**Hand-over note: small underwater inspection drone**

The customer is a specialist maker of fish-farm equipment who sells through dealers. Farm crews now hire divers to look at nets, moorings and boat bottoms. They want a small tethered underwater drone with a live camera, which one person can launch from a walkway. The plan is 150 a year.

What they need:
- It works to 100 m (10 bar, IP68), in lakes and in the sea, and in dark water.
- It goes through a 350 mm square opening, stands no more than 300 mm high without its tether, and weighs no more than 6.5 kg in air.
- It moves ahead at 1 m/s, dives at 0.5 m/s and turns on the spot. It needn't move sideways.
- The pilot can look ahead, straight down and straight up.
- It runs for up to 3 hours of slow inspection on one charge.
- If the power fails, it stays upright and comes up by itself. It must be easy to spot at the surface.
- It works close to nets, so nothing that spins may be left bare at its sides.
- Dealers do the repairs with hand tools. They want to swap a drive unit without opening the dry space.

What is fixed:
- The tether is 9 mm thick, with one signal pair and a strength braid. Crews haul on it with up to 30 kg.
- Dealers already stock a 16.8 V, 2 A charger, so the battery is 14.8 V nominal.

Dealers would sell it at about 6,000 euros. That leaves 2,400 euros for making it, without the tether.

The maker has a mixed small-series shop for metal, sheet and plastics, with printers and an assembly room. Its suppliers cover moulding, castings, extrusions, plastics forming, circuit boards, bought marine fittings and surface treatment.

---

**1. What depth, hauling and three hours ask for**
- 100 m of water is 10 bar, or 1 N/mm².
- A 30 kg haul is 294 N. Where the tether turns a right angle, its tie carries 294 × √2 = 416 N.
- A 14.8 V, 5 Ah battery holds 74 Wh, so three hours allow 25 W on average. Lamp, camera, computer and modem take 8 + 2.5 + 3 + 2 = 15.5 W. Under 10 W is left for thrust, control and losses.
- A drone that hovers must weigh what it displaces, so the 6.5 kg limit also caps its volume at 6.5 litres.

**2. Float on top, ballast at the bottom**
The dry hull sits on top of an open frame and the ballast hangs in the skids. Buoyancy then acts about 38 mm above the centre of mass and rights the drone with up to 55 N × 0.038 m = 2.1 N m, without power.

The frame is two HDPE plates, 306 mm across, on four aluminium posts. HDPE is lighter than water and needs no coating.

The price is low for a tethered vehicle, and 15,000 euros of tooling would add 100 euros to each of the first year's 150. So none of the maker's own pieces is injection-moulded.

**3. Diving through the hull**
A 278 mm hull would block the jet of a lift thruster below it. Two lift thrusters beside the hull, in 83 mm ducts, would leave 350 - 166 = 184 mm for the hull, and add a motor and a controller. I use one lift thruster on the centre line, and a 48 mm tunnel up through the hull. The narrow tunnel costs thrust: I expect 18 N down and 14 N up.

The tunnel also settles the hull's shape. A horizontal tube of the same 4 litres, 350 mm long, would be 120 mm across. The tunnel would leave two halves of about 130 mm and under 30 mm beside itself, so the 140 × 38 × 42 mm battery wouldn't fit. A round dome takes battery and boards around the tunnel.

**4. A dome on a dished base**
- The dome is polycarbonate, 7 mm thick, with a 160 mm crown radius. Crown stress is 1 × 160 / (2 × 7) = 11 MPa. At the tunnel's hole, with 5.5 mm of wall, it can reach 160 / 5.5 = 29 MPa, about half of the yield. Buckling is nearer: the handbook's 0.365 × 2,300 × (7 / 160)² gives 1.6 MPa against 1, and creep, still to be worked out, lowers it. Yellow paint helps crews to spot it. The drone's small buoyancy lifts only the dome's top centimetre or so out of the water, so a soft yellow fin stands 30 mm above the crown, astern of the tunnel. It is 3 mm thick and weighs about 8 g.
- The water loads the base with π/4 × (245² - 55²) × 1 = 45 kN. A flat 9.5 mm disc would see about 210 MPa before any hole is cut in it. I dish the base instead, 6.5 mm thick under the ports and 9.5 mm in the belly. I estimate 140 MPa, against a yield of 276 MPa for 6061-T6.
- A clamp ring with twelve M4 screws holds the dome on one O-ring. A relief valve opens at 0.3 bar, so each screw carries about 120 N from inside pressure.

**5. Flooded thrusters**
A sealed motor needs a shaft seal that wears. I buy potted stators and magnet rings and let the water in.
- **Thrust:** I plan 24 N from each horizontal thruster at 4,200 rpm. A 74 mm propeller on a 32 mm hub ideally needs 45 W for that. The motor's rated 0.14 N m gives 62 W.
- **Reducer:** none; the propeller sits on the rotor.
- **Bearings:** two plastic bushes and a thrust washer run in water. 24 N on the washer gives 0.37 MPa at 1.56 m/s, a PV of 0.58 against the 0.7 allowed. Astern, the rotor bears on the front bush's flange, where 24 N would give 0.69. That is no margin on a planned thrust, so wear astern has to be tested.
- **Structure:** the strut sees 24 N × 28.5 mm = 684 N mm at its seat, and up to 220 N mm of motor torque across that: about 11 MPa.
- **Turning:** two thrusters 92 mm off centre give up to 2 × 24 × 0.092 = 4.4 N m.

Ducts of 76 mm bore guard the blades with a 1.1 mm tip gap. The horizontal thrusters stand parallel. Toed in by 5°, they would leave up to 2 × 24 × sin 5° = 4 N sideways in a turn, and the drone would swing in a small circle.

**6. A camera that tilts in its own drum**
A camera in the dome can't see down through a metal base. It gets its own dry drum under the bow, with a clear tube as window. The servo sits inside, so no moving shaft crosses the wall.
- **Tilt torque:** the 15 g camera, at most 25 mm off the axis, needs about 0.004 N m. The servo is rated 0.08 N m, and its own two ball bearings carry the cradle.
- **Pressure:** the window's hoop stress is 1 × 43 / 4 = 11 MPa.
- **Light:** an 800 lm lamp hangs over the drum, and the camera's own light turns with it.

**7. Trim for lake and sea**
Each skid is a dry tube with a steel rod and eight places for a steel slug or a plastic spacer. A swap adds 22 g. Sea water needs about 153 g more than a lake: seven slugs.

**8. Tether, cables and power**
Two ribbed aluminium jaws under the hull grip the tether's jacket, so its plug carries no pull. A steel tie rated 800 N leads it under the deck. Thrusters, camera and tether plug in from outside. The thruster cables run inside the struts and are potted there.

Four cells in series suit the charger. Three motors at 12.5 A peak draw 37.5 A, and lamp and electronics under 2 A more, which leaves the 40 A main fuse no margin. The control board must cap the total, at a value still to be worked out.

**Making, at 150 a year**
- Deck and lower plate: routed from HDPE sheet, so all windows are plain cuts with round corners.
- Hull base: milled and turned from 40 mm plate, which holds its 38 mm height.
- Dome: formed from thick polycarbonate sheet, then turned to size. Tunnel and window: turned from tube.
- Posts, skid tubes and plugs, clamp ring, struts, motor parts, drum caps and penetrator: turned 6061-T6, anodised. Tether jaws: milled.
- Shafts: 316 bar. Ballast: plated steel. Trim weights: brass.
- Ducts, tail cones, hangers, servo carrier and cradle: printed in ASA. Battery cage and tray: PETG. Propellers: tough resin. Fin: TPU.
- Drum stands: 2 mm aluminium sheet, cut and bent once.
- Power and control boards: FR4, reflow soldered; parts with leads are soldered afterwards.
- Bought: motor sets, servo, camera, computer, modem, motor controllers, battery, M10 fittings, seals and screws.

**Assembly and service**
1. Build the motors, bond the struts into tail cones and ducts, join the cores and pot them.
2. Build the camera drum and close it.
3. Fit ports, controllers, battery, tray and boards to the hull base.
4. Screw posts and base to the deck, hang the lift thruster under it, and clamp the dome on, with tunnel and fin bonded to it.
5. Fit skids, weights, horizontal thrusters and drum to the lower plate, then join it to the posts.
6. Plug in the cables, clamp the tether and trim in a pool.

The clamp ring's screws are reached through holes in the deck, so the dome lifts off with the frame complete. A horizontal thruster leaves with one plug and two screws. A skid opens when one hanger is unscrewed.

**Check against the brief**
- **Size:** met; 306 × 306 × 296 mm, fin included, against 350 × 350 × 300 mm.
- **Mass, 6.5 kg:** met by estimate. I aimed at 5 kg, but 5.65 litres displaced put it at about 5.6 kg with ballast.
- **100 m, IP68:** to be tested under pressure, dome and base above all.
- **1 m/s ahead:** missed. The thrust acts 65 mm below the centre of drag, so 16 N already lifts the bow 30°, at an estimated 0.7 to 0.9 m/s. The control board eases the thrust there; above 32 N the drone would loop. Thrusters that sit low in the frame, under a high hull, cost this speed. They must move up on taller feet: half the lever lets 32 N pass at the same 30°, for about 0.7 × √2 = 1 m/s. The tether's jaws and two thruster cables are in the way there and must move; the tight fit under the hull has to be worked out, and the speed, which has no margin, tested with grilles on.
- **0.5 m/s down:** to be tested; I expect 0.6 m/s.
- **Turning on the spot:** to be tested; opposed thrust from parallel ducts turns it without a push sideways.
- **View:** ahead met; straight down met, through a slot that trims the picture's edges. Straight up missed: the camera turns that far, but the deck's rim cuts off the centre of the picture above about 49°. A second, fixed camera with its own light must look up through a polished, unpainted patch of the dome, clear of the fin; its room, price and power have to be worked out.
- **Live picture in dark water:** to be tested over the full tether, with the lamp and the camera's own light.
- **3 hours:** to be tested; it holds only at 25 W on average.
- **Lake and sea:** trim met by calculation; slugs can add up to 264 g, and the sea needs 153 g. Corrosion of the aluminium round its steel screws is to be tested.
- **Upright, rises without power:** to be tested; it is about 0.06 kg light at the surface. At 100 m crown and base close by 2 mm; a mean of 1 mm over 45,000 mm² would take 45 g of that. How many slugs must come out for it has to be worked out.
- **Easy to spot:** to be tested; the dome is yellow, and its fin stands about 40 mm out of the water. Seen from ahead or astern, the fin is only 3 mm wide.
- **Nets:** missed. The ducts surround the blades, but the smooth nose of each horizontal propeller spins 16.5 mm in front of its duct, and the ducts' mouths are open. Grilles that stop mesh and fingers must cover the open ends of all three ducts, noses included, and the tunnel's mouth on the dome. Their shape round the noses, the struts and the port thruster's plug, and how they come off for cleaning, have to be worked out on the raised ducts; the thrust they cost has to be tested.
- **30 kg haul:** tie met, 800 N against 416 N. The jaws' grip and the deck's edge at the tie's holes are to be tested. A hard upward pull bends the tether sharply round the deck's rim, of 3 mm radius. A round guide must take that bend, with a radius worked out for this tether.
- **Charger:** met; 14.8 V pack, though the blocking diode in the charge line leaves it a little short of full; a circuit with less voltage drop must replace it.
- **Dealer repair:** met for swapping a thruster with the hull shut. For the lift thruster the lower plate comes off first, since it hides the screws. A burnt stator means a whole new thruster, since it is potted. Some two-pole plugs on the boards are alike and must be checked before the battery is connected; they must get different keys.
- **2,400 euros:** not costed; parts and labour must be added up before release. Printing and turning instead of injection moulds, the single lift thruster and the flooded motors serve it.

I haven't drawn the raised thrusters, the second camera, the grilles and the tether's guide yet, so the model that follows lacks them. All four hold up its release.

design.py (build123d, millimetres) builds the pieces and their assembly, and ends with product, the parts list, where each made piece names the folder of its shop programs. Its other words: bodies: what moves as one, the first standing still; joins: how the copies of a body hold; joints: a tree, each at 0 in the pose drawn; cables: drawn only; order: each copy with the way it comes from, and how far; show: about six seconds of the product at work; yearly: how many are made in a year; spec: the ratings, loads, sizes and flows of such a product; drives: what moves each axis. Part 1 of 3:

FILE: design.py
"""Tethered inspection ROV: a yellow pressure dome on an open frame, three thrusters and a tilting camera. The bow is toward -y."""
import math

from build123d import *


# ---- Frame
PLATE_D, PLATE_T, DECK_T, PLATE_EDGE = 306, 8, 6, 3    # both rims are rounded; the tether rides on the deck's
PLATE_Z = 24                                    # underside of the lower plate
POST_D, POST_L, POST_R = 10, 122, 140
POST_THREAD, WEIGHT_THREAD = 12, 10             # M5
FLOOR_Z = PLATE_Z + PLATE_T
DECK_Z = FLOOR_Z + POST_L
HULL_Z = DECK_Z + DECK_T
SINK_D, SINK_DEPTH, TAPPING_HOLE, TAPPING_PILOT = 7.5, 3.5, 3.8, 2.8    # seats of the 3.5 tapping screws
DECK_BORE = 234                                 # the hull's belly hangs through the deck
PLATE_WINDOW, PLATE_WINDOW_ANGLES = (58, 106, 14, 0, 8), (69, 111, 219, 321)    # inner and outer radius, half angle, web, corner
RIM_SLOT, RIM_SLOT_ANGLES = (124, 139, 17, 0, 7), (0, 90, 180, 270)
JET_HOLE_D, VIEW_SLOT, VIEW_CORNER = 88, (34, 52), 8    # ways for the lift jet and for the view downward
SKID_X, SKID_D, SKID_L, HANGER_W, HANGER_T = 76, 22, 204, 23, 10
SKID_PIN_D, SKID_PIN_L, SKID_PLAY, HANGER_PITCH = 8, 6, 0.2, 13    # how bars and hangers are held
SKID_BORE, SKID_SEAT, SKID_LEAD_IN = 20, (20.2, 6.5), (20.8, 0.8)    # the bars are dry ballast tubes, bored at each end for a plug
PLUG_D, PLUG_L, PLUG_FLANGE = 20, 6, 1.5        # the hangers keep the plugs in
PLUG_GROOVE, PLUG_GROOVE_AT = (17.8, 2), 2.3    # groove for a 17.5 x 1.5 O-ring, squeezed 20 %
# Each bar holds a steel rod, and four places at each end of it. A place takes a steel slug or a plastic spacer
BALLAST_D, BALLAST_L, SLUG_L, BALLAST_SPACER, BALLAST_PLACES = 19.7, 88, 10, (13, 19), 4
SLUGS = 1                                       # at each end of a rod, in fresh water
SKID_Z = HANGER_W / 2
WEIGHT_D, WEIGHT_X, WEIGHT_Y = 23, 116, -65
BALL_D, BALL_Y, BALL_DROP, BALL_NECK_D = 14, 85, 15, 4.5
BALL_FLAT_D = 5                                 # faced where it is parted off
BALL_STUD_L, BALL_RELIEF, BALL_COLLAR = 8, (2.3, 1.1), (11, 1.5)    # M3 stud, its relief, and the collar that takes a knock
TETHER_D, TIE_R, TIE_ANGLE, TIE_BAND, TIE_HOLE_D = 9, 146, 256.5, (0.5, 4.6), 5.2
# Two like jaws under the belly grip the tether with eight ribs and take its pull. They meet only at their heels
JAW, JAW_BORE, JAW_FLARE, JAW_NOSE = (20.5, 36, 7.8), 7.8, (1.1, 3), 7
JAW_HEEL, JAW_RELIEF = 1.5, 0.4
JAW_GROOVES, JAW_GROOVE_PITCH, JAW_GROOVE_D, JAW_GROOVE_R = 7, 4, 9.2, 1.5    # between the ribs, for the jacket to swell into
JAW_X, JAW_SCREW_X, JAW_PITCH = -56.5, -47, 16

# ---- Hull
HULL_D, RIM_T = 278, 6
# The base is dished. From the rim it drops to a flat land for the ports, then to a belly, and rises again in a bell to the tunnel's hub.
# 10 bar stresses it to 140 MPa, at the ports' edges too
LAND_DROP, LAND_T, BELLY_DROP, BELLY_T, THROAT_DROP = 9, 6.5, 24, 9.5, 9
HUB_D, HUB_TOP, SPIGOT_BORE, SPIGOT_D, SPIGOT_TOP, SPIGOT_FILLET = 61, 2, 224, 230, 14, 1
WET_SIDE = [(55, -BELLY_DROP, 5), (79, -LAND_DROP, 25), (106, -LAND_DROP, 5), (115, 0, 3)]    # radius, height and fillet of each corner
DRY_SIDE = [(SPIGOT_BORE / 2, LAND_T - LAND_DROP, 8), (78, LAND_T - LAND_DROP, 10), (62, BELLY_T - BELLY_DROP, 6), (36, BELLY_T - BELLY_DROP, 6), (HUB_D / 2, -5, 6)]
BELLY_SCREW_R, BELLY_THREAD = 47.5, 5.6         # blind threads from both sides
LEAD_IN_L, LEAD_IN_ANGLE = 2, 20                # of each bore that an O-ring slides into
PRY_R, PRY_W, PRY_DEPTH, PRY_ANGLES = 128.1, 12, 2, (15, 195)    # notches for a blade under the dome's flange
SEAL_BORE, SEAL_CORD, SEAL_GROOVE = 245, 3.53, (4.8, 2.7)    # face groove for a 3.53 cord
RING_H, RING_BORE, RING_CHAMFER = 11, 251, 3.5
RING_SKIRT_D, RING_SCREW_R, RING_SCREWS, RING_THREAD = 260, 134.5, 12, 7.1
KEY_HOLE_D = 8                                  # the ring's screws are reached through the deck
DECK_SCREWS = 8                                 # tapped through the rim, between the ring's screws
CROWN_R, KNUCKLE_R, KNUCKLE_AT, DOME_DRAFT = 160, 68, (55.3, 13.5), 3
DOME_WALL, FLANGE_D, FLANGE_T, DOME_FILLET = 7, 259, 5, 1.5    # formed thick, then turned to these sizes
FIN_SIDE, FIN_T = [(38, 60), (38, 99), (60, 130), (84, 130), (94, 74), (94, 60)], 3    # y and height over the rim
FIN_FOOT, FIN_FOOT_Y, FIN_FOOT_T = (60, 14), 66, 1.5
RIM_Z, LAND_Z, BELLY_Z = HULL_Z + RIM_T, HULL_Z - LAND_DROP, HULL_Z - BELLY_DROP
WELL_Z, SUMP_Z = LAND_Z + LAND_T, BELLY_Z + BELLY_T    # the dry faces of land and belly
# The lift thruster's water passes through the hull in a tunnel that opens on the crown
TUNNEL_BORE, TUNNEL_D, TUNNEL_HOLE_D, TUNNEL_LIP_R, TUNNEL_SEAT, TUNNEL_SEAT_D = 48, 55, 55.2, 3.5, 96, 62.4
TUNNEL_L, TUNNEL_FLARE = TUNNEL_SEAT + RIM_T + THROAT_DROP, (2, 3)
TUNNEL_GROOVE, TUNNEL_GROOVE_UP = (52, 2.7), 4.5    # groove for a 51 x 2 O-ring, squeezed 20 %
PORT_HOLE_D, PORT_SEAT, PORT_STEM_L, PORT_HEAD_D = 10.2, (14, 1.1), 14, 18    # M10 bulkhead port with a seat for a 10 x 1.5 O-ring
PORT_R, PORTS = 95, {"port": 340, "starboard": 114, "lift": 294, "tether": 90, "camera": 318, "switch": 66, "charge": 224, "vent": 200, "sensor": 248, "lamp": 270}
CONNECTOR_D, CONNECTOR_H, CONNECTOR_NECK = 30, 16, 2
SOCKET_H, SOCKET_NOSE, PLUG_DROP, PLUG_REACH = 7, (14, 6), 21, 18    # wet-mate socket with an M14 x 1 nose, and its right-angle plug
LAMP_D, LAMP_L, LAMP_DROP, LAMP_TILT = 24, 30, 17, 15    # over the camera, aimed a little down
# thread, pitch, stem, plain shank, head across, head high, flats, bore, potting cup across and deep
DRUM_PENETRATOR = (8, 1, 13, 5.5, 14, 8, 12, 4.5, 6.4, 12)
DRUM_JACKET_L = 11.5                            # so much of the cable's jacket is cast in the cup, 2.3 diameters
FLATS_H = 5                                     # spanner flats on a penetrator's head

# ---- Thrusters. Their own z runs toward the nose, from the rear face of the motor base.
THRUSTER_X, THRUSTER_Y, THRUSTER_Z, LIFT_Z = 92, 12.5, 76.5, 115    # the feet's screws pass beside the skids
BLADE_TURNS = (0, -20, 0)
POD_D, PILOT_D, PILOT_H, FLANGE_TOP, STATOR_FROM, TUBE_D, TUBE_TOP, SHOULDER_D = 32, 11.4, 1.5, 6, 7, 10, 21, 12
MOUNT_PITCH, LEAD_R, LEAD_HOLE_D = 19, 9.5, 5.2    # motor mount, M3 at 19
BUSH = (4.1, 5.5, 4, 9.5, 0.75)                 # bore, outside, length, and the front one's flange across and thick
THRUST_WASHER = (4.2, 10, 1)                    # takes the thrust ahead and down: 24 N at 4200 rpm are 0.37 MPa at 1.56 m/s, PV 0.58
SHAFT_D, SHAFT_L, END_PLAY, COLLAR_D, COLLAR_H = 4, 35, 0.1, 10, 5
SHAFT_GROOVE, SHAFT_KNURL = (3.4, 3.2), 5       # seat of the collar's set screw, and the knurl in the rotor base
BUSH_OVERSIZE = 0.04                            # as sold; pressed in, its bore closes to 4.06
STATOR_D, STATOR_H, STATOR_TEETH, MAGNETS = 22, 13, 9, 12
ROTOR_D, ROTOR_STEP_D, ROTOR_FROM, ROTOR_STEP, ROTOR_TOP, ROTOR_HUB_D, MAGNET_FROM, MAGNET_BORE = 28, 25, 23, 25, 28, 9, 8, 22.6
PROP_PITCH, PROP_SCREW_PITCH, PROP_FLOOR, NOSE_FROM, NOSE_TOP, BLADE_AT = 48, 14, 2, 25, 40, 14
BLADE = [(13, 15, 3.2), (20, 17, 2.6), (27, 18, 2.1), (33, 15, 1.7), (36.6, 9, 1.4)]    # radius, chord, thickness
TAIL = [(16, 0), (15.6, -10), (12.2, -22), (4, -32)]
TAIL_TIP, TAIL_SEAT, TAIL_SINK_D, TAIL_NOTCH, COLLAR_ROOM = -33, -10, 6, -16, (11.6, 8)
# Water flushes the collar's room through a window beside the strut and two holes across from it. A key in either hole frees the collar, and the rotor
# draws out at the nose; collar, thrust washer and rear bush then leave by the window. Stator and lead stay potted
FLUSH_WINDOW, FLUSH_HOLE_D, FLUSH_ANGLES = (10.6, 6), 3.2, (35, 145)
STRUT_D, STRUT_L, STRUT_AT = 10, 35, -13
STRUT_BORE, STRUT_GAP, STRUT_FLAT, STRUT_SLOT, STRUT_SEAT = 7, 7.5, 4.3, (6.2, 9), 14    # the cable runs inside; both ends are bonded
STRUT_Y, STRUT_Z = THRUSTER_Y - STRUT_AT, THRUSTER_Z - STRUT_GAP - STRUT_L
THRUSTER_CABLE_D, CORE_D, CORE_R, CABLE_BEND = 6, 2, 1.25, 3.1    # three cores of 1 mm2; bends in diameters
# The jacket ends in a chamber of the tail cone, where the cores are soldered to the stator's and all is cast in epoxy.
# The epoxy runs on down the strut to a collar of tape on the cable, and so holds 18 mm of jacket, 3 diameters
JACKET_END, CHAMBER_W, STRUT_POTTED = 2, 8, 8.5
CHAMBER = [(-STRUT_GAP, -9.2), (4.5, -9.2), (7, -6.7), (7, PILOT_H), (12.5, PILOT_H), (12.5, -6), (POD_D / 2, -6), (POD_D / 2, -18), (-STRUT_GAP, -18)]    # y, z
DUCT_D, DUCT_BORE, DUCT_FROM, DUCT_L = 83, 76, -11, 35
FOOT_W, PAD_W, FOOT_SCREWS_Y, FOOT_CABLE_Y, CABLE_SLOT_W = 16, 26, (12.5, 71.5), 63, 7    # screws and cable way
FOOT_SIDE = [(2, 6), (12, 16), (34, 16), (40, 10), (48, 10), (54, 16), (74, 16), (76, 14), (76, 0), (2, 0)]    # y, height
CABLE_LOW_Z = PLATE_Z + THRUSTER_CABLE_D / 2
LIFT_DUCT_Z, LIFT_DUCT_R = 87, 40.5
LIFT_TOP_R, LIFT_FLANGE_T, LIFT_EAR_D = 42.5, 5.6, 10

# ---- Camera drum. Its own origin is its centre, with x along the tilt axis.
DRUM_AT, DRUM_D, DRUM_W, CAP_T, CAP_ROUND = (0, -84, 76.5), 87, 48, 6, 5
WINDOW_D, WINDOW_BORE, CAP_SPIGOT_L, CAP_PLAY, CAP_GROOVE = 86, 78, 8, 0.2, (74.8, 2.7)    # groove for a 74 x 2 O-ring, squeezed 20 %
RECESS_D, CAP_FLOOR, CAP_HOLE_R = 51, 4, 31
CAP_PRY_R, CAP_PRY_D, CAP_PRY_DEPTH = 45, 10, 1.2    # two slots for a blade between cap and window
TIE_ANGLES, CARRIER_ANGLES, STAND_ANGLES, OUTLET_ANGLE = (0, 65), (-17, 17), (257, 283), 312    # from aft toward the top
DRUM_CABLE_D, DRUM_CORES_D = 5, 3
CAP_THREAD = 7                                  # M3
OUTLET_SEAT, OUTLET_PLAIN = (12, 1.1), (8.4, 6)    # seat for an 8 x 1.5 O-ring and room for the plain shank
DRUM_VENT_ANGLE, DRUM_VENT_THREAD = 32, 10      # M5 port in the port cap: it vents the drum as it is closed, and takes the vacuum pump's nipple
DRUM_DESICCANT, DRUM_DESICCANT_UP = (24, 12, 2), 15    # on the floor of the port cap's recess, clear of the cradle
DRUM_PROBE_AT = (34.5, 287)                     # leak probe at the drum's bottom, aft of the lens's sweep
CAP_INNER_X = DRUM_W / 2 - CAP_T - CAP_SPIGOT_L
STAND_T, STAND_W, STAND_H, STAND_FOOT, STAND_SCREW_OUT, STAND_PITCH = 2, 24, 20, 16.5, 10.5, 14
SERVO_BODY, SERVO_X, SERVO_Y, SERVO_TAB_X, SERVO_HOLES_Y = (16.8, 23.5, 8), -8, -5.5, -2, (-7.8, 20.3)
HORN_X, HORN_L, HORN_PITCH = -13.5, 17, 11
CARRIER_T, CARRIER_W, CARRIER_NOSE_R, CARRIER_FOOT = 5, 14.5, 11.2, (25, 35, 26)
CARRIER_BELOW, SERVO_PLAY = 4.5, 0.2            # the carrier's lower edge, under the tilt axis
CRADLE_FACE, CRADLE_T, CRADLE_W, CHEEK_T, CAMERA_PITCH = 15.5, 3.5, 32, 2.5, 28    # 32 mm board camera, M2 at 28
CAMERA_PLUG, CAMERA_PLUG_X = (4, 9, 4), 12.5    # on the board's back, to port of the servo, where its lead turns freely about the axis

# ---- Inside the hull
BATTERY, BATTERY_CORNER, BATTERY_Y, BATTERY_LEAD_X = (140, 38, 42), 6, 54, 50    # eight 18650 cells with their protection board; aft, where it balances the drum
BATTERY_PAD, PAD_SQUEEZE, STRAP_W, STRAP_T = (130, 14, 6), 1.2, 20, 1.5
CAGE_WALL, CAGE_FLOOR, CAGE_H, CAGE_BOSS_H, CAGE_SEAT, CAGE_ANGLES = 1.5, 2, 15, 6, 3.6, (60, 120)
BATTERY_Z = WELL_Z + CAGE_FLOOR + BATTERY_PAD[2] - PAD_SQUEEZE
TRAY, TRAY_Y, TRAY_TONGUE, TRAY_CORNER, TRAY_BOSS_H, TRAY_ANGLES = (178, 90, 3), -11, (60, 79), 5, 5.6, (0, 180, 240, 300)
SPACER_D, SPACER_L, STANDOFF_L = 6, WELL_Z - SUMP_Z, 30
BOSS_H, BOARD_T = 10, 1.6                       # the boards stand 4.4 over the tray screws' heads; their leads are clipped to 2
TRAY_Z = SUMP_Z + STANDOFF_L
BOARD_Z = TRAY_Z + TRAY[2] + BOSS_H
# centre and turn, size and hole pitch of each board
COMPUTER = ((-59, -33, 0), (48, 46), (42, 40))
MODEM = ((-59, 13, 90), (42, 56), (35, 49))
POWER_BOARD = ((59, -11, 90), (90, 58), (82, 50))
CONTROL_BOARD = ((0, -54, -90), (48, 58), (40, 50))
POWER_PLUGS = {"battery": (39, -11), "lift": (24, 23), "port": (4, 23), "starboard": (-16, 23), "switch": (-20, -24.5), "lamp": (-31, 9),
               "computer": (-31, 24), "modem": (-31, 16.5), "control": (-40, 0), "charge": (-9, -24.5)}
CONTROL_PLUGS = {"power": (19, 0), "port": (10, 24), "lift": (0, 24), "starboard": (-10, 24), "computer": (-19, 12),
                 "drum": (8, -24), "sensor": (-6, -24), "leak": (-19, -13)}
ESC, ESC_PAD_T, ESC_R, ESC_ANGLES = (32, 17, 3.3), 0.5, 93, (358, 182, 20)
LEAK_PROBE, PROBE_AT, DESICCANT_AT = (14, 6, 2), (BELLY_SCREW_R, 148), (93, 160)
SUPPLY_WIRE_D, BATTERY_WIRE_D = 2.6, 4.5        # 1.5 and 6 mm2

PITCH = {2: 0.4, 2.5: 0.45, 3: 0.5, 4: 0.7, 5: 0.8, 8: 1, 10: 1.5, 14: 1}
TAP_DRILL = {2: 1.6, 2.5: 2.05, 3: 2.5, 4: 3.3, 5: 4.2, 8: 7}
CLEAR = {2: 2.4, 2.5: 2.9, 3: 3.4, 4: 4.5, 5: 5.5}
COUNTERSINK_M5, SHEET_CORNER = 11.2, 3
UP = (Align.CENTER, Align.CENTER, Align.MIN)
DOWN = (Align.CENTER, Align.CENTER, Align.MAX)


# ---- Places
def polar(r, angle):
    return r * math.cos(math.radians(angle)), r * math.sin(math.radians(angle))


def ring_of(r, count, start=0):
    return [polar(r, start + 360 * k / count) for k in range(count)]


def corners(centre, pitch):
    return [(centre[0] + i * pitch[0] / 2, centre[1] + j * pitch[1] / 2) for i, j in ((1, 1), (-1, 1), (-1, -1), (1, -1))]


def in_well(r, angle, z=WELL_Z):
    """On the base's dry side, with y outward."""
    return Pos(*polar(r, angle), z) * Rot(0, 0, angle - 90)


def board_place(board):
    (x, y, turn), _, _ = board
    return Pos(x, y, BOARD_Z) * Rot(0, 0, turn)


def on_board(board, x, y, z=0):
    """The point at height z over a board's top."""
    return tuple((board_place(board) * Pos(x, y, BOARD_T + z)).position)


def on_foot(foot, y, z=0):
    """The point at height z on a thruster's middle plane."""
    return (*tuple((foot * Pos(0, y)).position)[:2], z)


SIDES = (1, -1)
POSTS = ring_of(POST_R, 4, 45)
RING_HOLES = ring_of(RING_SCREW_R, RING_SCREWS)
DECK_HOLES = ring_of(RING_SCREW_R, DECK_SCREWS, 180 / DECK_SCREWS)
LIFT_HOLES = ring_of(BELLY_SCREW_R, 4, 45)
JAW_HOLES = [(JAW_SCREW_X, s * JAW_PITCH / 2) for s in SIDES]
JAW_GROOVES_Y = [JAW_GROOVE_PITCH * (k - (JAW_GROOVES - 1) / 2) for k in range(JAW_GROOVES)]
PORT_AT = {name: polar(PORT_R, angle) for name, angle in PORTS.items()}
LEAD_IN = LEAD_IN_L * math.tan(math.radians(LEAD_IN_ANGLE))
CORES = ring_of(CORE_R, 3, 90)
CORE_PATHS = [[(x, JACKET_END, STRUT_AT - out), (x, LEAD_R + out, STRUT_AT - out), (x, LEAD_R + out, STATOR_FROM)] for x, out in CORES]
MOUNT_HOLES = [(s * MOUNT_PITCH / 2, 0) for s in SIDES]
PROP_HOLES = [(s * PROP_SCREW_PITCH / 2, 0) for s in SIDES]
HANGERS = corners((0, 0), (2 * SKID_X, SKID_L - HANGER_T))
HANGER_HOLES = [(x + s * HANGER_PITCH / 2, y) for x, y in HANGERS for s in SIDES]
WEIGHTS = [(s * WEIGHT_X, WEIGHT_Y) for s in SIDES]
WEIGHT_HOLES = corners((0, 0), (2 * WEIGHT_X, 2 * WEIGHT_Y))    # the two at the stern are spare
# Each place in a skid by its stern end, from the stern to the bow, and whether it holds a slug
SKID_PLACES = [*((BALLAST_L / 2 + SLUG_L * (k + 1), k < SLUGS) for k in reversed(range(BALLAST_PLACES))), *((-BALLAST_L / 2 - SLUG_L * k, k < SLUGS) for k in range(BALLAST_PLACES))]
FEET = [Pos(s * THRUSTER_X, 0, FLOOR_Z) for s in SIDES]
FOOT_HOLES = [on_foot(foot, y)[:2] for foot in FEET for y in FOOT_SCREWS_Y]
STAND_HOLES = corners(DRUM_AT, (DRUM_W + 2 * STAND_SCREW_OUT, STAND_PITCH))
TIE_SPAN = TETHER_D + TIE_BAND[0]
TIE_HOLES = [tuple(a + b for a, b in zip(polar(TIE_R, TIE_ANGLE), polar(s * TIE_SPAN / 2, TIE_ANGLE + 90))) for s in SIDES]
CAGE_HOLES, TRAY_HOLES = ([polar(BELLY_SCREW_R, a) for a in angles] for angles in (CAGE_ANGLES, TRAY_ANGLES))
BOARD_HOLES = [on_board(board, *hole)[:2] for board in (COMPUTER, MODEM, POWER_BOARD, CONTROL_BOARD) for hole in corners((0, 0), board[2])]
DRUM_TIES, CARRIER_HOLES, CAP_STAND_HOLES = ([polar(CAP_HOLE_R, a) for a in angles] for angles in (TIE_ANGLES, CARRIER_ANGLES, STAND_ANGLES))
OUTLET, DRUM_VENT, CAP_PRY = polar(CAP_HOLE_R, OUTLET_ANGLE), polar(CAP_HOLE_R, DRUM_VENT_ANGLE), ring_of(CAP_PRY_R, 2, 90)
CABLE_SLOT = ((STRUT_Y + FOOT_CABLE_Y) / 2, FOOT_CABLE_Y - STRUT_Y + CABLE_SLOT_W)    # middle and length


# ---- Sketches and cutters that several pieces share
def half_section(*points):
    """A closed outline of (radius, z) to revolve."""
    with BuildSketch(Plane.XZ) as section:
        Polygon(*points, align=None)
    return section.sketch


def sector(r_in, r_out, half_angle, web, corner, angle=90):
    """A window between two radii, with round corners; its flanks lie web inside the half angle."""
    apex, (along, across) = web / math.sin(math.radians(half_angle)), polar(2 * r_out, half_angle)
    with BuildSketch() as window:
        Circle(r_out)
        Circle(r_in, mode=Mode.SUBTRACT)
        Polygon((0, apex), (across, apex + along), (-across, apex + along), align=None, mode=Mode.INTERSECT)
        fillet(window.vertices(), corner)
    return window.sketch.rotate(Axis.Z, angle - 90)


def drilled_depth(d, thread):
    return round(thread + 1.5 * PITCH[d] + 0.2, 1)


def tapped(d, thread):
    """A blind tapped hole from z = 0 downward, with the drill's run-on and point."""
    core, deep = TAP_DRILL[d] / 2, drilled_depth(d, thread)
    with BuildPart() as hole:
        revolve(half_section((0, 0), (0, -deep - 0.6 * core), (core, -deep), (core, -thread), (d / 2, -thread), (d / 2, 0)), Axis.Z)
    return hole.part


def strut_socket(depth):
    """The strut's seat with its flat toward +x and a lead-in, from z = 0 downward."""
    with BuildPart() as socket:
        with BuildSketch():
            Circle(STRUT_D / 2 + 0.1)
            split(bisect_by=Plane.YZ.offset(STRUT_FLAT + 0.1), keep=Keep.BOTTOM)
        extrude(amount=-depth)
        Cone(STRUT_FLAT, STRUT_D / 2 + 0.7, 1.2, align=DOWN)
    return socket.part


# ---- Frame
def make_lower_plate():
    with BuildPart() as plate:
        Cylinder(PLATE_D / 2, PLATE_T, align=UP)
        fillet(plate.edges().filter_by(GeomType.CIRCLE), PLATE_EDGE)
        with BuildSketch():
            Circle(JET_HOLE_D / 2)
            add([sector(*PLATE_WINDOW, a) for a in PLATE_WINDOW_ANGLES] + [sector(*RIM_SLOT, a) for a in RIM_SLOT_ANGLES])
            with Locations(DRUM_AT[:2]):
                RectangleRounded(*VIEW_SLOT, VIEW_CORNER)
            with Locations([foot * Pos(0, CABLE_SLOT[0], -FLOOR_Z) for foot in FEET]):
                SlotOverall(CABLE_SLOT[1], CABLE_SLOT_W, rotation=90)
        extrude(amount=PLATE_T, mode=Mode.SUBTRACT)
        with Locations([Pos(*p) * Rot(180, 0, 0) for p in POSTS]):
            CounterSinkHole(CLEAR[5] / 2, COUNTERSINK_M5 / 2, counter_sink_angle=90)
        with Locations(WEIGHT_HOLES):
            Hole(CLEAR[5] / 2)
        with Locations([Pos(*p, PLATE_T) for p in HANGER_HOLES] + [Pos(*p) * Rot(180, 0, 0) for p in FOOT_HOLES]):
            CounterBoreHole(TAPPING_HOLE / 2, SINK_D / 2, SINK_DEPTH)
        with Locations(STAND_HOLES):
            Hole(4 / 2)
        with Locations((0, BALL_Y)):
            Hole(3 / 2)
    return plate.part


def make_deck():
    with BuildPart() as deck:
        with BuildSketch(Plane.XZ):
            SlotOverall(PLATE_D, DECK_T, align=(Align.CENTER, Align.MIN))
            split(bisect_by=Plane.YZ)
        revolve(axis=Axis.Z)
        Hole(DECK_BORE / 2)
        with Locations((0, 0, DECK_T)):
            with Locations(POSTS):
                CounterSinkHole(CLEAR[5] / 2, COUNTERSINK_M5 / 2, counter_sink_angle=90)
            with Locations(RING_HOLES):
                Hole(KEY_HOLE_D / 2)
            with Locations(DECK_HOLES):
                Hole(CLEAR[4] / 2)
            with Locations(TIE_HOLES):
                Hole(TIE_HOLE_D / 2)
    return deck.part


def make_post():
    with BuildPart() as post:
        Cylinder(POST_D / 2, POST_L, align=UP)
        chamfer(post.edges().filter_by(GeomType.CIRCLE), 0.5)
        with Locations(Pos(0, 0, POST_L), Rot(180, 0, 0)):
            add(tapped(5, POST_THREAD), mode=Mode.SUBTRACT)
    return post.part


SKID_TUBE_L = SKID_L - 2 * (HANGER_T + SKID_PLAY + PLUG_FLANGE)


def make_skid_bar():
    end, seat = SKID_TUBE_L / 2, SKID_SEAT[0] / 2
    mouth = [(SKID_BORE / 2, end - SKID_SEAT[1]), (seat, end - SKID_SEAT[1]), (seat, end - SKID_LEAD_IN[1]), (SKID_LEAD_IN[0] / 2, end), (SKID_D / 2, end)]
    with BuildPart() as bar:
        revolve(half_section(*mouth, *((r, -z) for r, z in reversed(mouth))), Axis.Z)
    return bar.part


def ballast(length):
    with BuildPart() as rod:
        Cylinder(BALLAST_D / 2, length, align=UP)
        chamfer(rod.edges().filter_by(GeomType.CIRCLE), 0.5)
    return rod.part


def make_skid_ballast():
    return ballast(BALLAST_L)


def make_ballast_slug():
    return ballast(SLUG_L)


def make_skid_plug():
    """Its flange lies on the tube's end at z = 0, and its pin points to +z."""
    with BuildPart() as plug:
        Cylinder(PLUG_D / 2, PLUG_L, align=DOWN)
        Cylinder(SKID_D / 2, PLUG_FLANGE, align=UP)
        Cylinder((SKID_PIN_D - SKID_PLAY) / 2, PLUG_FLANGE + SKID_PIN_L, align=UP)
        rims = plug.edges().filter_by(GeomType.CIRCLE).sort_by(Axis.Z)
        chamfer([rims[0], rims[-1]], 0.5)
        with BuildSketch(Plane.XZ):
            with Locations((PLUG_GROOVE[0] / 2, -PLUG_GROOVE_AT)):
                Rectangle(PLUG_D, PLUG_GROOVE[1], align=(Align.MIN, Align.MAX))
        revolve(axis=Axis.Z, mode=Mode.SUBTRACT)
    return plug.part


def make_skid_hanger():
    """Lies on its outer face; +y is up on the robot."""
    with BuildPart() as hanger:
        with BuildSketch():
            Circle(HANGER_W / 2)
            Rectangle(HANGER_W, PLATE_Z - SKID_Z, align=(Align.CENTER, Align.MIN))
        extrude(amount=HANGER_T)
        chamfer(hanger.edges().group_by(Axis.Z)[0].sort_by(Axis.Y)[:-1], 1)
        with Locations((0, 0, HANGER_T)):
            CounterSinkHole(SKID_PIN_D / 2 + 0.1, SKID_PIN_D / 2 + 0.8, SKID_PIN_L + 0.5, 90)
        with Locations([Pos(s * HANGER_PITCH / 2, PLATE_Z - SKID_Z, HANGER_T / 2) * Rot(-90, 0, 0) for s in SIDES]):
            Hole(TAPPING_PILOT / 2, 9.5)
    return hanger.part


def make_trim_weight():
    with BuildPart() as weight:
        Cylinder(WEIGHT_D / 2, PLATE_Z, align=UP)
        chamfer(weight.edges().filter_by(GeomType.CIRCLE), 0.5)
        with Locations((0, 0, PLATE_Z)):
            add(tapped(5, WEIGHT_THREAD), mode=Mode.SUBTRACT)
    return weight.part


BALL_FLAT_Z = -BALL_DROP - math.sqrt(BALL_D**2 - BALL_FLAT_D**2) / 2


def make_trim_ball():
    """Hangs from its collar at z = 0 by an M3 stud."""
    with BuildPart() as ball:
        with Locations((0, 0, -BALL_DROP)):
            Sphere(BALL_D / 2)
        split(bisect_by=Plane.XY.offset(BALL_FLAT_Z))
        Cylinder(BALL_NECK_D / 2, BALL_DROP, align=DOWN)
        Cylinder(BALL_COLLAR[0] / 2, BALL_COLLAR[1], align=DOWN)
        Cylinder(3 / 2, BALL_STUD_L, align=UP)
        chamfer(ball.edges().sort_by(Axis.Z)[-1], 0.4)
        revolve(half_section((BALL_RELIEF[0] / 2, 0), (2, 0), (2, BALL_RELIEF[1]), (BALL_RELIEF[0] / 2, BALL_RELIEF[1])), Axis.Z, mode=Mode.SUBTRACT)
    return ball.part


def make_tether_jaw():
    """The tether runs along y at z = 0. The screws rock the jaws on their heels until the ribs stand 0.6 deep in its jacket; 0.8 of gap is then left to draw up."""
    bore, end, (flare, flare_l) = JAW_BORE / 2, JAW[1] / 2, JAW_FLARE
    with BuildPart() as jaw:
        with BuildSketch():
            with Locations((-JAW_NOSE, 0)):
                RectangleRounded(*JAW[:2], 2, align=(Align.MIN, Align.CENTER))
        extrude(amount=-JAW[2])
        with Locations((JAW[0] - JAW_NOSE - JAW_HEEL, 0)):
            Box(JAW[0], JAW[1], JAW_RELIEF, align=(Align.MAX, Align.CENTER, Align.MAX), mode=Mode.SUBTRACT)
        with BuildSketch():
            Polygon((0, -end), (bore + flare, -end), (bore, flare_l - end), (bore, end - flare_l), (bore + flare, end), (0, end), align=None)
            with Locations([(JAW_GROOVE_D / 2 - JAW_GROOVE_R, y) for y in JAW_GROOVES_Y]):
                Circle(JAW_GROOVE_R)
        revolve(axis=Axis.Y, mode=Mode.SUBTRACT)
        with Locations([(x - JAW_X, y) for x, y in JAW_HOLES]):
            Hole(CLEAR[4] / 2)
    return jaw.part


# ---- Hull
def dome_outline(inset, flange_z, flange_r, blend, bottom):
    """All that lies under the dome's skin, moved inward by inset: crown, knuckle, drafted wall and flange."""
    crown_z = KNUCKLE_AT[1] - math.sqrt((CROWN_R - KNUCKLE_R) ** 2 - KNUCKLE_AT[0] ** 2)
    meet = math.degrees(math.atan2(KNUCKLE_AT[1] - crown_z, KNUCKLE_AT[0]))
    upper, lower = (Vector(KNUCKLE_AT) + Vector(polar(KNUCKLE_R - inset, a)) for a in (meet, DOME_DRAFT))
    apex, foot = (0, crown_z + CROWN_R - inset), (lower.X + (lower.Y - flange_z) * math.tan(math.radians(DOME_DRAFT)), flange_z)
    with BuildSketch() as section:
        with BuildLine():
            RadiusArc(apex, upper, CROWN_R - inset)
            RadiusArc(upper, lower, KNUCKLE_R - inset)
            Polyline(lower, foot, (flange_r, flange_z), (flange_r, bottom), (0, bottom), apex)
        make_face()
        fillet(section.vertices().sort_by_distance(foot)[0], blend)
    return section.sketch


def dome_room():
    """The inside of the dome, on the forming tool's base plate."""
    with BuildPart() as room:
        revolve(Plane.XZ * dome_outline(DOME_WALL, FLANGE_T - DOME_WALL, HULL_D / 2, DOME_WALL + 0.5, -12), Axis.Z)
    return room.part


def make_dome():
    with BuildPart() as dome:
        revolve(Plane.XZ * dome_outline(0, FLANGE_T, FLANGE_D / 2, DOME_FILLET, 0), Axis.Z)
        add(dome_room(), mode=Mode.SUBTRACT)
        with Locations((0, 0, TUNNEL_SEAT)):
            Cylinder(TUNNEL_SEAT_D / 2, DOME_WALL, align=UP, mode=Mode.SUBTRACT)
        Hole(TUNNEL_HOLE_D / 2)
    return dome.part


def make_fin():
    """Stands on the crown astern of the tunnel, in the dome's own place; its foot is bonded on."""
    with BuildPart() as fin:
        with BuildSketch(Plane.XY.offset(FIN_SIDE[0][1])):
            with Locations((0, FIN_FOOT_Y)):
                SlotOverall(*FIN_FOOT, rotation=90)
        extrude(amount=CROWN_R)
        revolve(Plane.XZ * dome_outline(-FIN_FOOT_T, FLANGE_T, FLANGE_D / 2, DOME_FILLET, 0), Axis.Z, mode=Mode.INTERSECT)
        with BuildSketch(Plane.YZ) as side:
            Polygon(*FIN_SIDE, align=None)
            fillet(side.vertices().group_by(Axis.Y)[-1], 8)
        extrude(amount=FIN_T / 2, both=True)
        revolve(Plane.XZ * dome_outline(0, FLANGE_T, FLANGE_D / 2, DOME_FILLET, 0), Axis.Z, mode=Mode.SUBTRACT)
    return fin.part


def make_tunnel():
    """Its lip is bonded on the crown at z = 0. Its foot slides in the base's hub, as crown and base close by 2 mm at depth."""
    bore, outside, groove_z = TUNNEL_BORE / 2, TUNNEL_D / 2, TUNNEL_GROOVE_UP - TUNNEL_L
    with BuildPart() as tunnel:
        with BuildSketch(Plane.XZ):
            Polygon((bore, 0), (bore, TUNNEL_FLARE[1] - TUNNEL_L), (bore + TUNNEL_FLARE[0], -TUNNEL_L), (outside - 0.6, -TUNNEL_L), (outside, 1.5 - TUNNEL_L),
                    (outside, 0), align=None)
            with Locations((bore + TUNNEL_LIP_R, 0)):
                Circle(TUNNEL_LIP_R, arc_size=180, align=None)
            with Locations((TUNNEL_GROOVE[0] / 2, groove_z)):
                Rectangle(TUNNEL_D, TUNNEL_GROOVE[1], align=Align.MIN, mode=Mode.SUBTRACT)
        revolve(axis=Axis.Z)
    return tunnel.part


def make_clamp_ring():
    bore, skirt, outside = RING_BORE / 2, RING_SKIRT_D / 2, HULL_D / 2
    with BuildPart() as ring:
        revolve(half_section((skirt + 0.5, 0), (outside, 0), (outside, RING_H - RING_CHAMFER), (outside - RING_CHAMFER, RING_H), (bore, RING_H),
                             (bore, FLANGE_T + 0.5), (bore + 0.5, FLANGE_T), (skirt, FLANGE_T), (skirt, 0.5)), Axis.Z)
        with Locations([Pos(*p) * Rot(180, 0, 0) for p in RING_HOLES]):
            add(tapped(4, RING_THREAD), mode=Mode.SUBTRACT)
    return ring.part


def base_section():
    """From the bell's mouth along the wet side to the rim, and back along the dry side to the hub's bore."""
    bore, hub, spigot, rim = (d / 2 for d in (TUNNEL_HOLE_D, HUB_D, SPIGOT_D, HULL_D))
    outline = [(DUCT_BORE / 2, -BELLY_DROP, 0), *WET_SIDE, (rim, 0, 0), (rim, RIM_T, 0), (spigot, RIM_T, SPIGOT_FILLET), (spigot, SPIGOT_TOP - 1, 0),
               (spigot - 1, SPIGOT_TOP, 0), (SPIGOT_BORE / 2, SPIGOT_TOP, 0), *DRY_SIDE, (hub, HUB_TOP, 0), (bore + LEAD_IN, HUB_TOP, 0),
               (bore, HUB_TOP - LEAD_IN_L, 0), (bore, -THROAT_DROP, 0)]
    with BuildSketch() as section:
        Polygon(*(corner[:2] for corner in outline), align=None)
        for r, z, radius in outline:
            if radius:
                fillet(section.vertices().sort_by_distance((r, z))[0], radius)
    return section.sketch


def make_hull_base():
    with BuildPart() as base:
        revolve(Plane.XZ * base_section(), Axis.Z)
        with BuildSketch(Plane.XY.offset(RIM_T)):
            Circle(SEAL_BORE / 2 + SEAL_GROOVE[0])
            Circle(SEAL_BORE / 2, mode=Mode.SUBTRACT)
        extrude(amount=-SEAL_GROOVE[1], mode=Mode.SUBTRACT)
        with BuildSketch(Plane.XY.offset(RIM_T)):
            with Locations([Rot(0, 0, angle) * Pos(PRY_R, 0) for angle in PRY_ANGLES]):
                RectangleRounded(2 * PRY_W, PRY_W, 3, align=(Align.MIN, Align.CENTER))
        extrude(amount=-PRY_DEPTH, mode=Mode.SUBTRACT)
        with Locations([Pos(*p, -LAND_DROP) * Rot(180, 0, 0) for p in PORT_AT.values()]):
            CounterBoreHole(PORT_HOLE_D / 2, PORT_SEAT[0] / 2, PORT_SEAT[1])
        with Locations(RING_HOLES):
            Hole(CLEAR[4] / 2)
        with Locations(DECK_HOLES):
            Hole(4 / 2)
        for d, holes in ((3, LIFT_HOLES), (4, JAW_HOLES)):
            with Locations([Pos(*p, -BELLY_DROP) * Rot(180, 0, 0) for p in holes]):
                add(tapped(d, BELLY_THREAD), mode=Mode.SUBTRACT)
        with Locations([(*p, BELLY_T - BELLY_DROP) for p in TRAY_HOLES + CAGE_HOLES]):
            add(tapped(3, BELLY_THREAD), mode=Mode.SUBTRACT)
    return base.part


def make_drum_penetrator():
    """A hollow bolt that a cable is potted in. Its head bears on z = 0 and its stem points to +z."""
    d, pitch, stem, _, head_d, head_h, flats, bore, cup_d, cup_h = DRUM_PENETRATOR
    with BuildPart() as bolt:
        Cylinder(head_d / 2, head_h, align=DOWN)
        Cylinder(d / 2, stem, align=UP)
        chamfer(bolt.edges().sort_by(Axis.Z)[-1], 0.6 * pitch)
        chamfer(bolt.edges().sort_by(Axis.Z)[0], 0.5)
        with Locations(Pos(0, 0, -head_h) * Rot(180, 0, 0)):
            CounterBoreHole(bore / 2, cup_d / 2, cup_h)
        with Locations([(0, s * (flats + head_d) / 2, -head_h) for s in SIDES]):
            Box(head_d, head_d, FLATS_H, align=UP, mode=Mode.SUBTRACT)
    return bolt.part


def make_drum_potting():
    """The epoxy that fills the penetrator round its cable; the jacket ends in the cup, and the cores go on alone."""
    _, _, stem, _, _, head_h, _, bore, cup_d, cup_h = DRUM_PENETRATOR
    with BuildPart(Plane.XY.offset(-head_h)) as potting:
        Cylinder(cup_d / 2 - 0.02, cup_h, align=UP)
        Cylinder(bore / 2 - 0.02, head_h + stem, align=UP)
        Cylinder(DRUM_CABLE_D / 2, DRUM_JACKET_L, align=UP, mode=Mode.SUBTRACT)
        Hole(DRUM_CORES_D / 2)
    return potting.part


def make_battery_cage():
    """A tub for the pack, notched for its strap. Its ends lie on the land at z = 0, and two screws hold it down on spacers; their heads are sunk, clear of the cells."""
    room, screws = (BATTERY[0] + 1, BATTERY[1] + 1), [(x, y - BATTERY_Y) for x, y in CAGE_HOLES]
    with BuildPart() as cage:
        with BuildSketch():
            RectangleRounded(room[0] + 2 * CAGE_WALL, room[1] + 2 * CAGE_WALL, CAGE_WALL + 1)
            with GridLocations(0, BATTERY[1] + STRAP_W, 1, 2):
                Rectangle(STRAP_W + 1, STRAP_W, mode=Mode.SUBTRACT)
        extrude(amount=CAGE_H)
        with BuildSketch(Plane.XY.offset(CAGE_FLOOR)):
            RectangleRounded(*room, 1)
        extrude(amount=CAGE_H, mode=Mode.SUBTRACT)
        with Locations(screws):
            Cylinder(5, CAGE_BOSS_H, align=UP)
        with Locations([(*p, CAGE_BOSS_H) for p in screws]):
            CounterBoreHole(CLEAR[3] / 2, 6.5 / 2, CAGE_BOSS_H - CAGE_SEAT)
    return cage.part


def make_tray():
    with BuildPart() as tray:
        with BuildSketch():
            with Locations((0, TRAY_Y)):
                RectangleRounded(*TRAY[:2], TRAY_CORNER)
            RectangleRounded(*TRAY_TONGUE, TRAY_CORNER, align=(Align.CENTER, Align.MAX))
            with Locations((0, TUNNEL_D / 2)):    # open toward the battery
                SlotCenterToCenter(TUNNEL_D, TUNNEL_D + 3, rotation=90, mode=Mode.SUBTRACT)
            for board in (COMPUTER, MODEM, POWER_BOARD, CONTROL_BOARD):    # air under each board
                (x, y, turn), _, (along, across) = board
                with Locations((x, y)):
                    RectangleRounded(along - 16, across - 16, TRAY_CORNER, rotation=turn, mode=Mode.SUBTRACT)
            with Locations(TRAY_HOLES[:2]):
                Circle(10)
        extrude(amount=TRAY[2])
        with Locations(TRAY_HOLES):
            Cylinder(4, TRAY_BOSS_H, align=UP)
            Hole(CLEAR[3] / 2)
        with Locations([(*p, TRAY[2]) for p in BOARD_HOLES]):
            Cone(3.2, 2.7, BOSS_H, align=UP)
        with Locations([(*p, TRAY[2] + BOSS_H) for p in BOARD_HOLES]):
            Hole(1.8 / 2, BOSS_H)
    return tray.part


def angle_section(foot, height, t):
    """A bent strip in x and z: its upright stands from x = 0 to t, its foot runs to +x, and the inner radius is t."""
    with BuildSketch() as section:
        Polygon((0, 0), (foot, 0), (foot, t), (t, t), (t, height), (0, height), align=None)
        fillet(section.vertices().sort_by_distance((0, 0))[0], 2 * t)
        fillet(section.vertices().sort_by_distance((t, t))[0], t)
    return Plane.XZ * section.sketch


def circuit_board(board):
    _, size, pitch = board
    with BuildPart() as bare:
        with BuildSketch():
            RectangleRounded(*size, 3)
            with GridLocations(*pitch, 2, 2):
                Circle(2.7 / 2, mode=Mode.SUBTRACT)
        extrude(amount=BOARD_T)
    return bare.part


def make_power_board():
    return circuit_board(POWER_BOARD)


def make_control_board():
    return circuit_board(CONTROL_BOARD)


# ---- Thrusters
def make_motor_base():
    with BuildPart() as base:
        revolve(half_section((0, 0), (PILOT_D / 2 - 0.4, 0), (PILOT_D / 2, 0.4), (PILOT_D / 2, PILOT_H), (POD_D / 2, PILOT_H), (POD_D / 2, FLANGE_TOP),
                             (SHOULDER_D / 2, FLANGE_TOP), (SHOULDER_D / 2, STATOR_FROM), (TUBE_D / 2 - 0.02, STATOR_FROM),
                             (TUBE_D / 2 - 0.02, TUBE_TOP - 0.3), (TUBE_D / 2 - 0.3, TUBE_TOP), (0, TUBE_TOP)), Axis.Z)
        Hole(BUSH[1] / 2)
        with Locations(MOUNT_HOLES):
            Hole(3 / 2)
        with Locations((0, LEAD_R)):
            Hole(LEAD_HOLE_D / 2)
    return base.part


ROTOR_HUB_FROM = TUBE_TOP + BUSH[4] + END_PLAY
SHAFT_SEAT_D = SHAFT_D - 0.02


def make_rotor_base():
    step = ROTOR_STEP_D / 2 - 0.02
    with BuildPart() as base:
        revolve(half_section((0, ROTOR_HUB_FROM), (ROTOR_HUB_D / 2, ROTOR_HUB_FROM), (ROTOR_HUB_D / 2, ROTOR_FROM), (step - 0.3, ROTOR_FROM),
                             (step, ROTOR_FROM + 0.3), (step, ROTOR_STEP), (ROTOR_D / 2, ROTOR_STEP), (ROTOR_D / 2, ROTOR_TOP - 0.5),
                             (ROTOR_D / 2 - 0.5, ROTOR_TOP), (0, ROTOR_TOP)), Axis.Z)
        Hole(SHAFT_SEAT_D / 2)
        with Locations(PROP_HOLES):
            Hole(2.5 / 2)
    return base.part


COLLAR_AT = -THRUST_WASHER[2] - END_PLAY - COLLAR_H / 2
SHAFT_FROM = ROTOR_TOP - SHAFT_L
SHAFT_GROOVE_Z = COLLAR_AT - SHAFT_FROM - SHAFT_GROOVE[1] / 2


def make_shaft():
    """The end at +z is knurled; the groove keeps the collar on, and its set screw's burr out of the bushes."""
    with BuildPart() as shaft:
        Cylinder(SHAFT_D / 2, SHAFT_L, align=UP)
        chamfer(shaft.edges().filter_by(GeomType.CIRCLE), 0.4)
        with BuildSketch(Plane.XZ):
            with Locations((SHAFT_GROOVE[0] / 2, SHAFT_GROOVE_Z)):
                Rectangle(SHAFT_D, SHAFT_GROOVE[1], align=Align.MIN)
        revolve(axis=Axis.Z, mode=Mode.SUBTRACT)
    return shaft.part


def blade(hand):
    with BuildPart() as solid:
        for r, chord, thickness in BLADE:
            rise = hand * math.atan(PROP_PITCH / (2 * math.pi * r))
            with BuildSketch(Plane((r, 0, BLADE_AT), x_dir=(0, math.cos(rise), math.sin(rise)), z_dir=(1, 0, 0))):
                Ellipse(chord / 2, thickness / 2)
        loft()
    return solid.part


def propeller(hand):
    """Two blades on a hub that slips over the rotor."""
    with BuildPart() as prop:
        with BuildSketch(Plane.XZ):
            with Locations((0, NOSE_FROM)):
                Ellipse(POD_D / 2, NOSE_TOP - NOSE_FROM)
                Rectangle(POD_D, NOSE_FROM - STATOR_FROM, align=(Align.CENTER, Align.MAX))
            split(bisect_by=Plane.YZ)
        revolve(axis=Axis.Z)
        with PolarLocations(0, 2, 90):
            add(blade(hand))
        with Locations(Pos(0, 0, STATOR_FROM) * Rot(180, 0, 0)):
            CounterSinkHole(ROTOR_D / 2 + 0.15, ROTOR_D / 2 + 0.6, ROTOR_TOP - STATOR_FROM, 90)
        with Locations([(*p, NOSE_TOP) for p in PROP_HOLES]):
            CounterBoreHole(CLEAR[2.5] / 2, 5.2 / 2, NOSE_TOP - ROTOR_TOP - PROP_FLOOR)
    return prop.part


def make_right_propeller():
    return propeller(1)


def make_left_propeller():
    with BuildPart() as prop:
        add(mirror(propeller(1), Plane.XZ, mode=Mode.PRIVATE))
    return prop.part


def motor_seat():
    """What a motor mount leaves free: the base's pilot, the collar and the end of the shaft."""
    room, deep = COLLAR_ROOM[0] / 2, COLLAR_ROOM[1]
    with BuildPart() as seat:
        revolve(half_section((0, PILOT_H), (0, -deep), (room - 2, -deep), (room, 2 - deep), (room, PILOT_H - 0.4), (room + 0.4, PILOT_H)), Axis.Z)
    return seat.part


TAIL_SOCKET = Pos(0, -POD_D / 2, STRUT_AT) * Rot(90, 0, 0) * Rot(0, 0, -90)    # mouth of the strut's seat; the flat faces the tail


def tail_body():
    with BuildPart() as body:
        with BuildSketch(Plane.XZ):
            with BuildLine():
                side = Spline(*TAIL, tangents=((0, -1), (-1, -0.6)))
                TangentArc(side @ 1, (0, TAIL_TIP - 0.1), tangent=side % 1)
                Polyline((0, TAIL_TIP - 0.1), (0, PILOT_H), (POD_D / 2, PILOT_H), TAIL[0])
            make_face()
        revolve(axis=Axis.Z)
    return body.part


def chamber(play=0):
    """The way of the cores, from the strut over the collar to the motor base. It opens opposite the strut, for the soldering iron and the epoxy."""
    with BuildPart() as room:
        with BuildSketch(Plane.YZ):
            Polygon(*CHAMBER, align=None)
        extrude(amount=CHAMBER_W / 2 - play, both=True)
    return room.part


def make_tail_cone():
    with BuildPart() as cone:
        add(tail_body())
        add([motor_seat(), chamber()], mode=Mode.SUBTRACT)
        with Locations((0, 0, -FLUSH_WINDOW[1])):
            Box(FLUSH_WINDOW[0], POD_D, FLUSH_WINDOW[1] + PILOT_H, align=(Align.CENTER, Align.MAX, Align.MIN), mode=Mode.SUBTRACT)
        with Locations((0, 0, -COLLAR_ROOM[1])):    # squared behind the window, whose lintel then prints as a straight bridge
            Box(FLUSH_WINDOW[0], COLLAR_ROOM[0] / 2, COLLAR_ROOM[1], align=(Align.CENTER, Align.MAX, Align.MIN), mode=Mode.SUBTRACT)
        with Locations([Rot(0, 0, angle) * Pos(0, 0, COLLAR_AT) * Rot(0, 90, 0) for angle in FLUSH_ANGLES]):
            Cylinder(FLUSH_HOLE_D / 2, POD_D, align=UP, mode=Mode.SUBTRACT)
        with Locations([Pos(*p, TAIL_TIP) * Rot(180, 0, 0) for p in MOUNT_HOLES]):
            CounterBoreHole(CLEAR[3] / 2, TAIL_SINK_D / 2, TAIL_SEAT - TAIL_TIP)
        with Locations([(s * (MOUNT_PITCH + POD_D) / 2, 0, TAIL_NOTCH) for s in SIDES]):    # the screws' wells open outward, so no feather edge is left
            Box(POD_D, TAIL_SINK_D + 0.2, -TAIL_TIP, align=DOWN, mode=Mode.SUBTRACT)
        with Locations(TAIL_SOCKET):
            add(strut_socket(POD_D / 2 - STRUT_GAP), mode=Mode.SUBTRACT)
    return cone.part

def make_splice_potting():
    """The epoxy in the chamber and the strut's top: it seals the jacket's end, and each core with its soldered joint."""
    with BuildPart() as potting:
        add(chamber(0.02))
        add(tail_body(), mode=Mode.INTERSECT)
        with Locations(Pos(0, -STRUT_GAP, STRUT_AT) * Rot(90, 0, 0)):
            Cylinder(STRUT_BORE / 2 - 0.02, STRUT_POTTED, align=UP)
        with Locations(Pos(0, JACKET_END, STRUT_AT) * Rot(90, 0, 0)):
            Cylinder(THRUSTER_CABLE_D / 2, JACKET_END + STRUT_GAP + STRUT_POTTED, align=UP, mode=Mode.SUBTRACT)
        for path in CORE_PATHS:
            with BuildLine():
                FilletPolyline(*path, radius=CABLE_BEND * CORE_D)
            with BuildSketch(Plane(path[0], z_dir=(0, 1, 0))):
                Circle(CORE_D / 2)
            sweep(mode=Mode.SUBTRACT)
    return potting.part


def make_lead_potting():
    with BuildPart(Plane.XY.offset(PILOT_H)) as potting:
        Cylinder(LEAD_HOLE_D / 2 - 0.02, FLANGE_TOP - PILOT_H, align=UP)
        with Locations(CORES):
            Hole(CORE_D / 2)
    return potting.part


def make_strut():
    """Its flat, toward +x, keys it in both seats; the slot lets the cable curve in at its foot."""
    with BuildPart() as strut:
        Cylinder(STRUT_D / 2, STRUT_L, align=UP)
        chamfer(strut.edges().filter_by(GeomType.CIRCLE), 0.4)
        Hole(STRUT_BORE / 2)
        split(bisect_by=Plane.YZ.offset(STRUT_FLAT), keep=Keep.BOTTOM)
        with BuildSketch(Plane.YZ):
            SlotOverall(2 * STRUT_SLOT[1], STRUT_SLOT[0], rotation=90)
        extrude(amount=STRUT_D, mode=Mode.SUBTRACT)
    return strut.part


DUCT_UP = THRUSTER_Z - FLOOR_Z
FOOT_SOCKET = Pos(0, STRUT_Y, STRUT_Z - FLOOR_Z) * Rot(0, 0, 90)    # floor of the strut's seat; the flat faces aft


def make_duct():
    """The ring round a horizontal propeller, with the foot that holds the strut. It stands on z = 0, its axis along y."""
    inner, outer, front, rear = DUCT_BORE / 2, DUCT_D / 2, DUCT_FROM, DUCT_FROM + DUCT_L
    axis = Axis((0, 0, DUCT_UP), (0, 1, 0))
    with BuildPart() as duct:
        with BuildSketch(Plane.XY.offset(DUCT_UP)):
            with BuildLine():
                ThreePointArc((inner + 0.6, front), (inner, front + 14), (inner + 0.8, rear))
                Line((inner + 0.8, rear), (outer - 0.9, rear))
                ThreePointArc((outer - 0.9, rear), (outer, front + 14), (outer - 0.5, front))
                Line((outer - 0.5, front), (inner + 0.6, front))
            make_face()
        revolve(axis=axis)
        with BuildSketch(Plane.XZ.offset(-front)):    # pad under the ring
            Rectangle(PAD_W, 7, align=(Align.CENTER, Align.MIN))
            with Locations((0, DUCT_UP)):
                Circle(inner + 1.5, mode=Mode.SUBTRACT)
        extrude(amount=-DUCT_L)
        with BuildSketch(Plane.YZ):
            Polygon(*FOOT_SIDE, align=None)
        extrude(amount=FOOT_W / 2, both=True)
        with Locations(FOOT_SOCKET * Pos(0, 0, STRUT_SEAT)):
            add(strut_socket(STRUT_SEAT), mode=Mode.SUBTRACT)
        turn = (FOOT_CABLE_Y - STRUT_Y) / 2
        with BuildSketch(Plane.YZ):    # the cable turns under the foot and rises in the strut
            with Locations((CABLE_SLOT[0], CABLE_LOW_Z + turn - FLOOR_Z)):
                Circle(turn + CABLE_SLOT_W / 2)
                Circle(turn - CABLE_SLOT_W / 2, mode=Mode.SUBTRACT)
        extrude(amount=CABLE_SLOT_W / 2, both=True, mode=Mode.SUBTRACT)
        with Locations([Pos(0, y) * Rot(180, 0, 0) for y in FOOT_SCREWS_Y]):
            Hole(TAPPING_PILOT / 2, 9.5)
    return duct.part


LIFT_DUCT_TOP, LIFT_STRUT_UP, LIFT_STRUT_END = BELLY_Z - LIFT_DUCT_Z, LIFT_Z - STRUT_AT - LIFT_DUCT_Z, STRUT_GAP + STRUT_L
LIFT_SOCKET = Pos(LIFT_STRUT_END, 0, LIFT_STRUT_UP) * Rot(0, -90, 0)    # floor of the strut's seat; the flat faces up


def make_lift_duct():
    """Hangs under the belly, whose bell leads on to the tunnel. A rib to port holds the motor's strut."""
    inner, top = DUCT_BORE / 2, LIFT_DUCT_TOP
    with BuildPart() as duct:
        revolve(half_section((inner, top), (inner, 2), (inner + 0.8, 0), (LIFT_DUCT_R, 0), (LIFT_TOP_R, top)), Axis.Z)
        with BuildSketch(Plane.XY.offset(top)):
            with PolarLocations(BELLY_SCREW_R - LIFT_EAR_D / 2, len(LIFT_HOLES), 45):
                SlotCenterToCenter(LIFT_EAR_D, LIFT_EAR_D)
            Circle(inner + 1, mode=Mode.SUBTRACT)
            with Locations(LIFT_HOLES):
                Circle(CLEAR[3] / 2, mode=Mode.SUBTRACT)
        extrude(amount=-LIFT_FLANGE_T)
        with Locations((LIFT_STRUT_END - STRUT_SEAT, 0, top)):
            Box(STRUT_SEAT + 4, FOOT_W, top - LIFT_STRUT_UP + STRUT_D, align=(Align.MIN, Align.CENTER, Align.MAX))
        with Locations(LIFT_SOCKET * Pos(0, 0, STRUT_SEAT)):
            add(strut_socket(STRUT_SEAT), mode=Mode.SUBTRACT)
            Box(STRUT_D / 2, STRUT_D / 2, STRUT_SEAT, rotation=(0, 0, 135), align=(Align.MIN, Align.MIN, Align.MAX), mode=Mode.SUBTRACT)    # gable, to print true
            Cylinder(CABLE_SLOT_W / 2, 2 * STRUT_SEAT, align=DOWN, mode=Mode.SUBTRACT)
    return duct.part


# ---- Camera drum. A cap's outer face is z = 0, its spigot points to +z, its y is up and its x aft (starboard) or forward (port).
CAP_H = CAP_T + CAP_SPIGOT_L
CAP_SPIGOT_R = (WINDOW_BORE - CAP_PLAY) / 2
CAP_GROOVE_Z = CAP_T + 2.5


def port_side(points):
    return [(-y, z) for y, z in points]


def drum_cap():
    groove_r, groove_w = CAP_GROOVE[0] / 2, CAP_GROOVE[1]
    with BuildPart() as cap:
        revolve(half_section((0, 0), (DRUM_D / 2, 0), (DRUM_D / 2, CAP_T), (CAP_SPIGOT_R, CAP_T), (CAP_SPIGOT_R, CAP_GROOVE_Z), (groove_r, CAP_GROOVE_Z),
                             (groove_r, CAP_GROOVE_Z + groove_w), (CAP_SPIGOT_R, CAP_GROOVE_Z + groove_w), (CAP_SPIGOT_R, CAP_H - 1),
                             (CAP_SPIGOT_R - 0.5, CAP_H), (RECESS_D / 2, CAP_H), (RECESS_D / 2, CAP_FLOOR), (0, CAP_FLOOR)), Axis.Z)
        fillet(cap.edges().sort_by(Axis.Z)[0], CAP_ROUND)
        with Locations([(*p, CAP_T) for p in CAP_PRY]):
            Hole(CAP_PRY_D / 2, CAP_PRY_DEPTH)
        with Locations([Pos(*p) * Rot(180, 0, 0) for p in CAP_STAND_HOLES]):
            add(tapped(3, CAP_THREAD), mode=Mode.SUBTRACT)
    return cap.part


def make_starboard_cap():
    with BuildPart() as cap:
        add(drum_cap())
        with Locations([(*p, CAP_H) for p in DRUM_TIES + CARRIER_HOLES]):
            add(tapped(3, CAP_THREAD), mode=Mode.SUBTRACT)
    return cap.part


def make_port_cap():
    with BuildPart() as cap:
        add(drum_cap())
        with Locations(port_side(DRUM_TIES)):
            Hole(CLEAR[3] / 2)
        with Locations(Pos(*port_side([OUTLET])[0]) * Rot(180, 0, 0)):
            CounterBoreHole(DRUM_PENETRATOR[0] / 2, OUTLET_SEAT[0] / 2, OUTLET_SEAT[1])
            Hole(OUTLET_PLAIN[0] / 2, OUTLET_PLAIN[1])
        with Locations(Pos(*port_side([DRUM_VENT])[0]) * Rot(180, 0, 0)):
            CounterBoreHole(TAP_DRILL[5] / 2, 5 / 2, DRUM_VENT_THREAD)
    return cap.part


WINDOW_L = DRUM_W - 2 * CAP_T


def make_window():
    bore, outside, end = WINDOW_BORE / 2, WINDOW_D / 2, WINDOW_L / 2
    with BuildPart() as tube:
        revolve(half_section((bore + LEAD_IN, -end), (outside, -end), (outside, end), (bore + LEAD_IN, end), (bore, end - LEAD_IN_L), (bore, LEAD_IN_L - end)), Axis.Z)
    return tube.part


STAND_UPPER_HOLES = [(y, DRUM_AT[2] + z - FLOOR_Z) for y, z in CAP_STAND_HOLES]
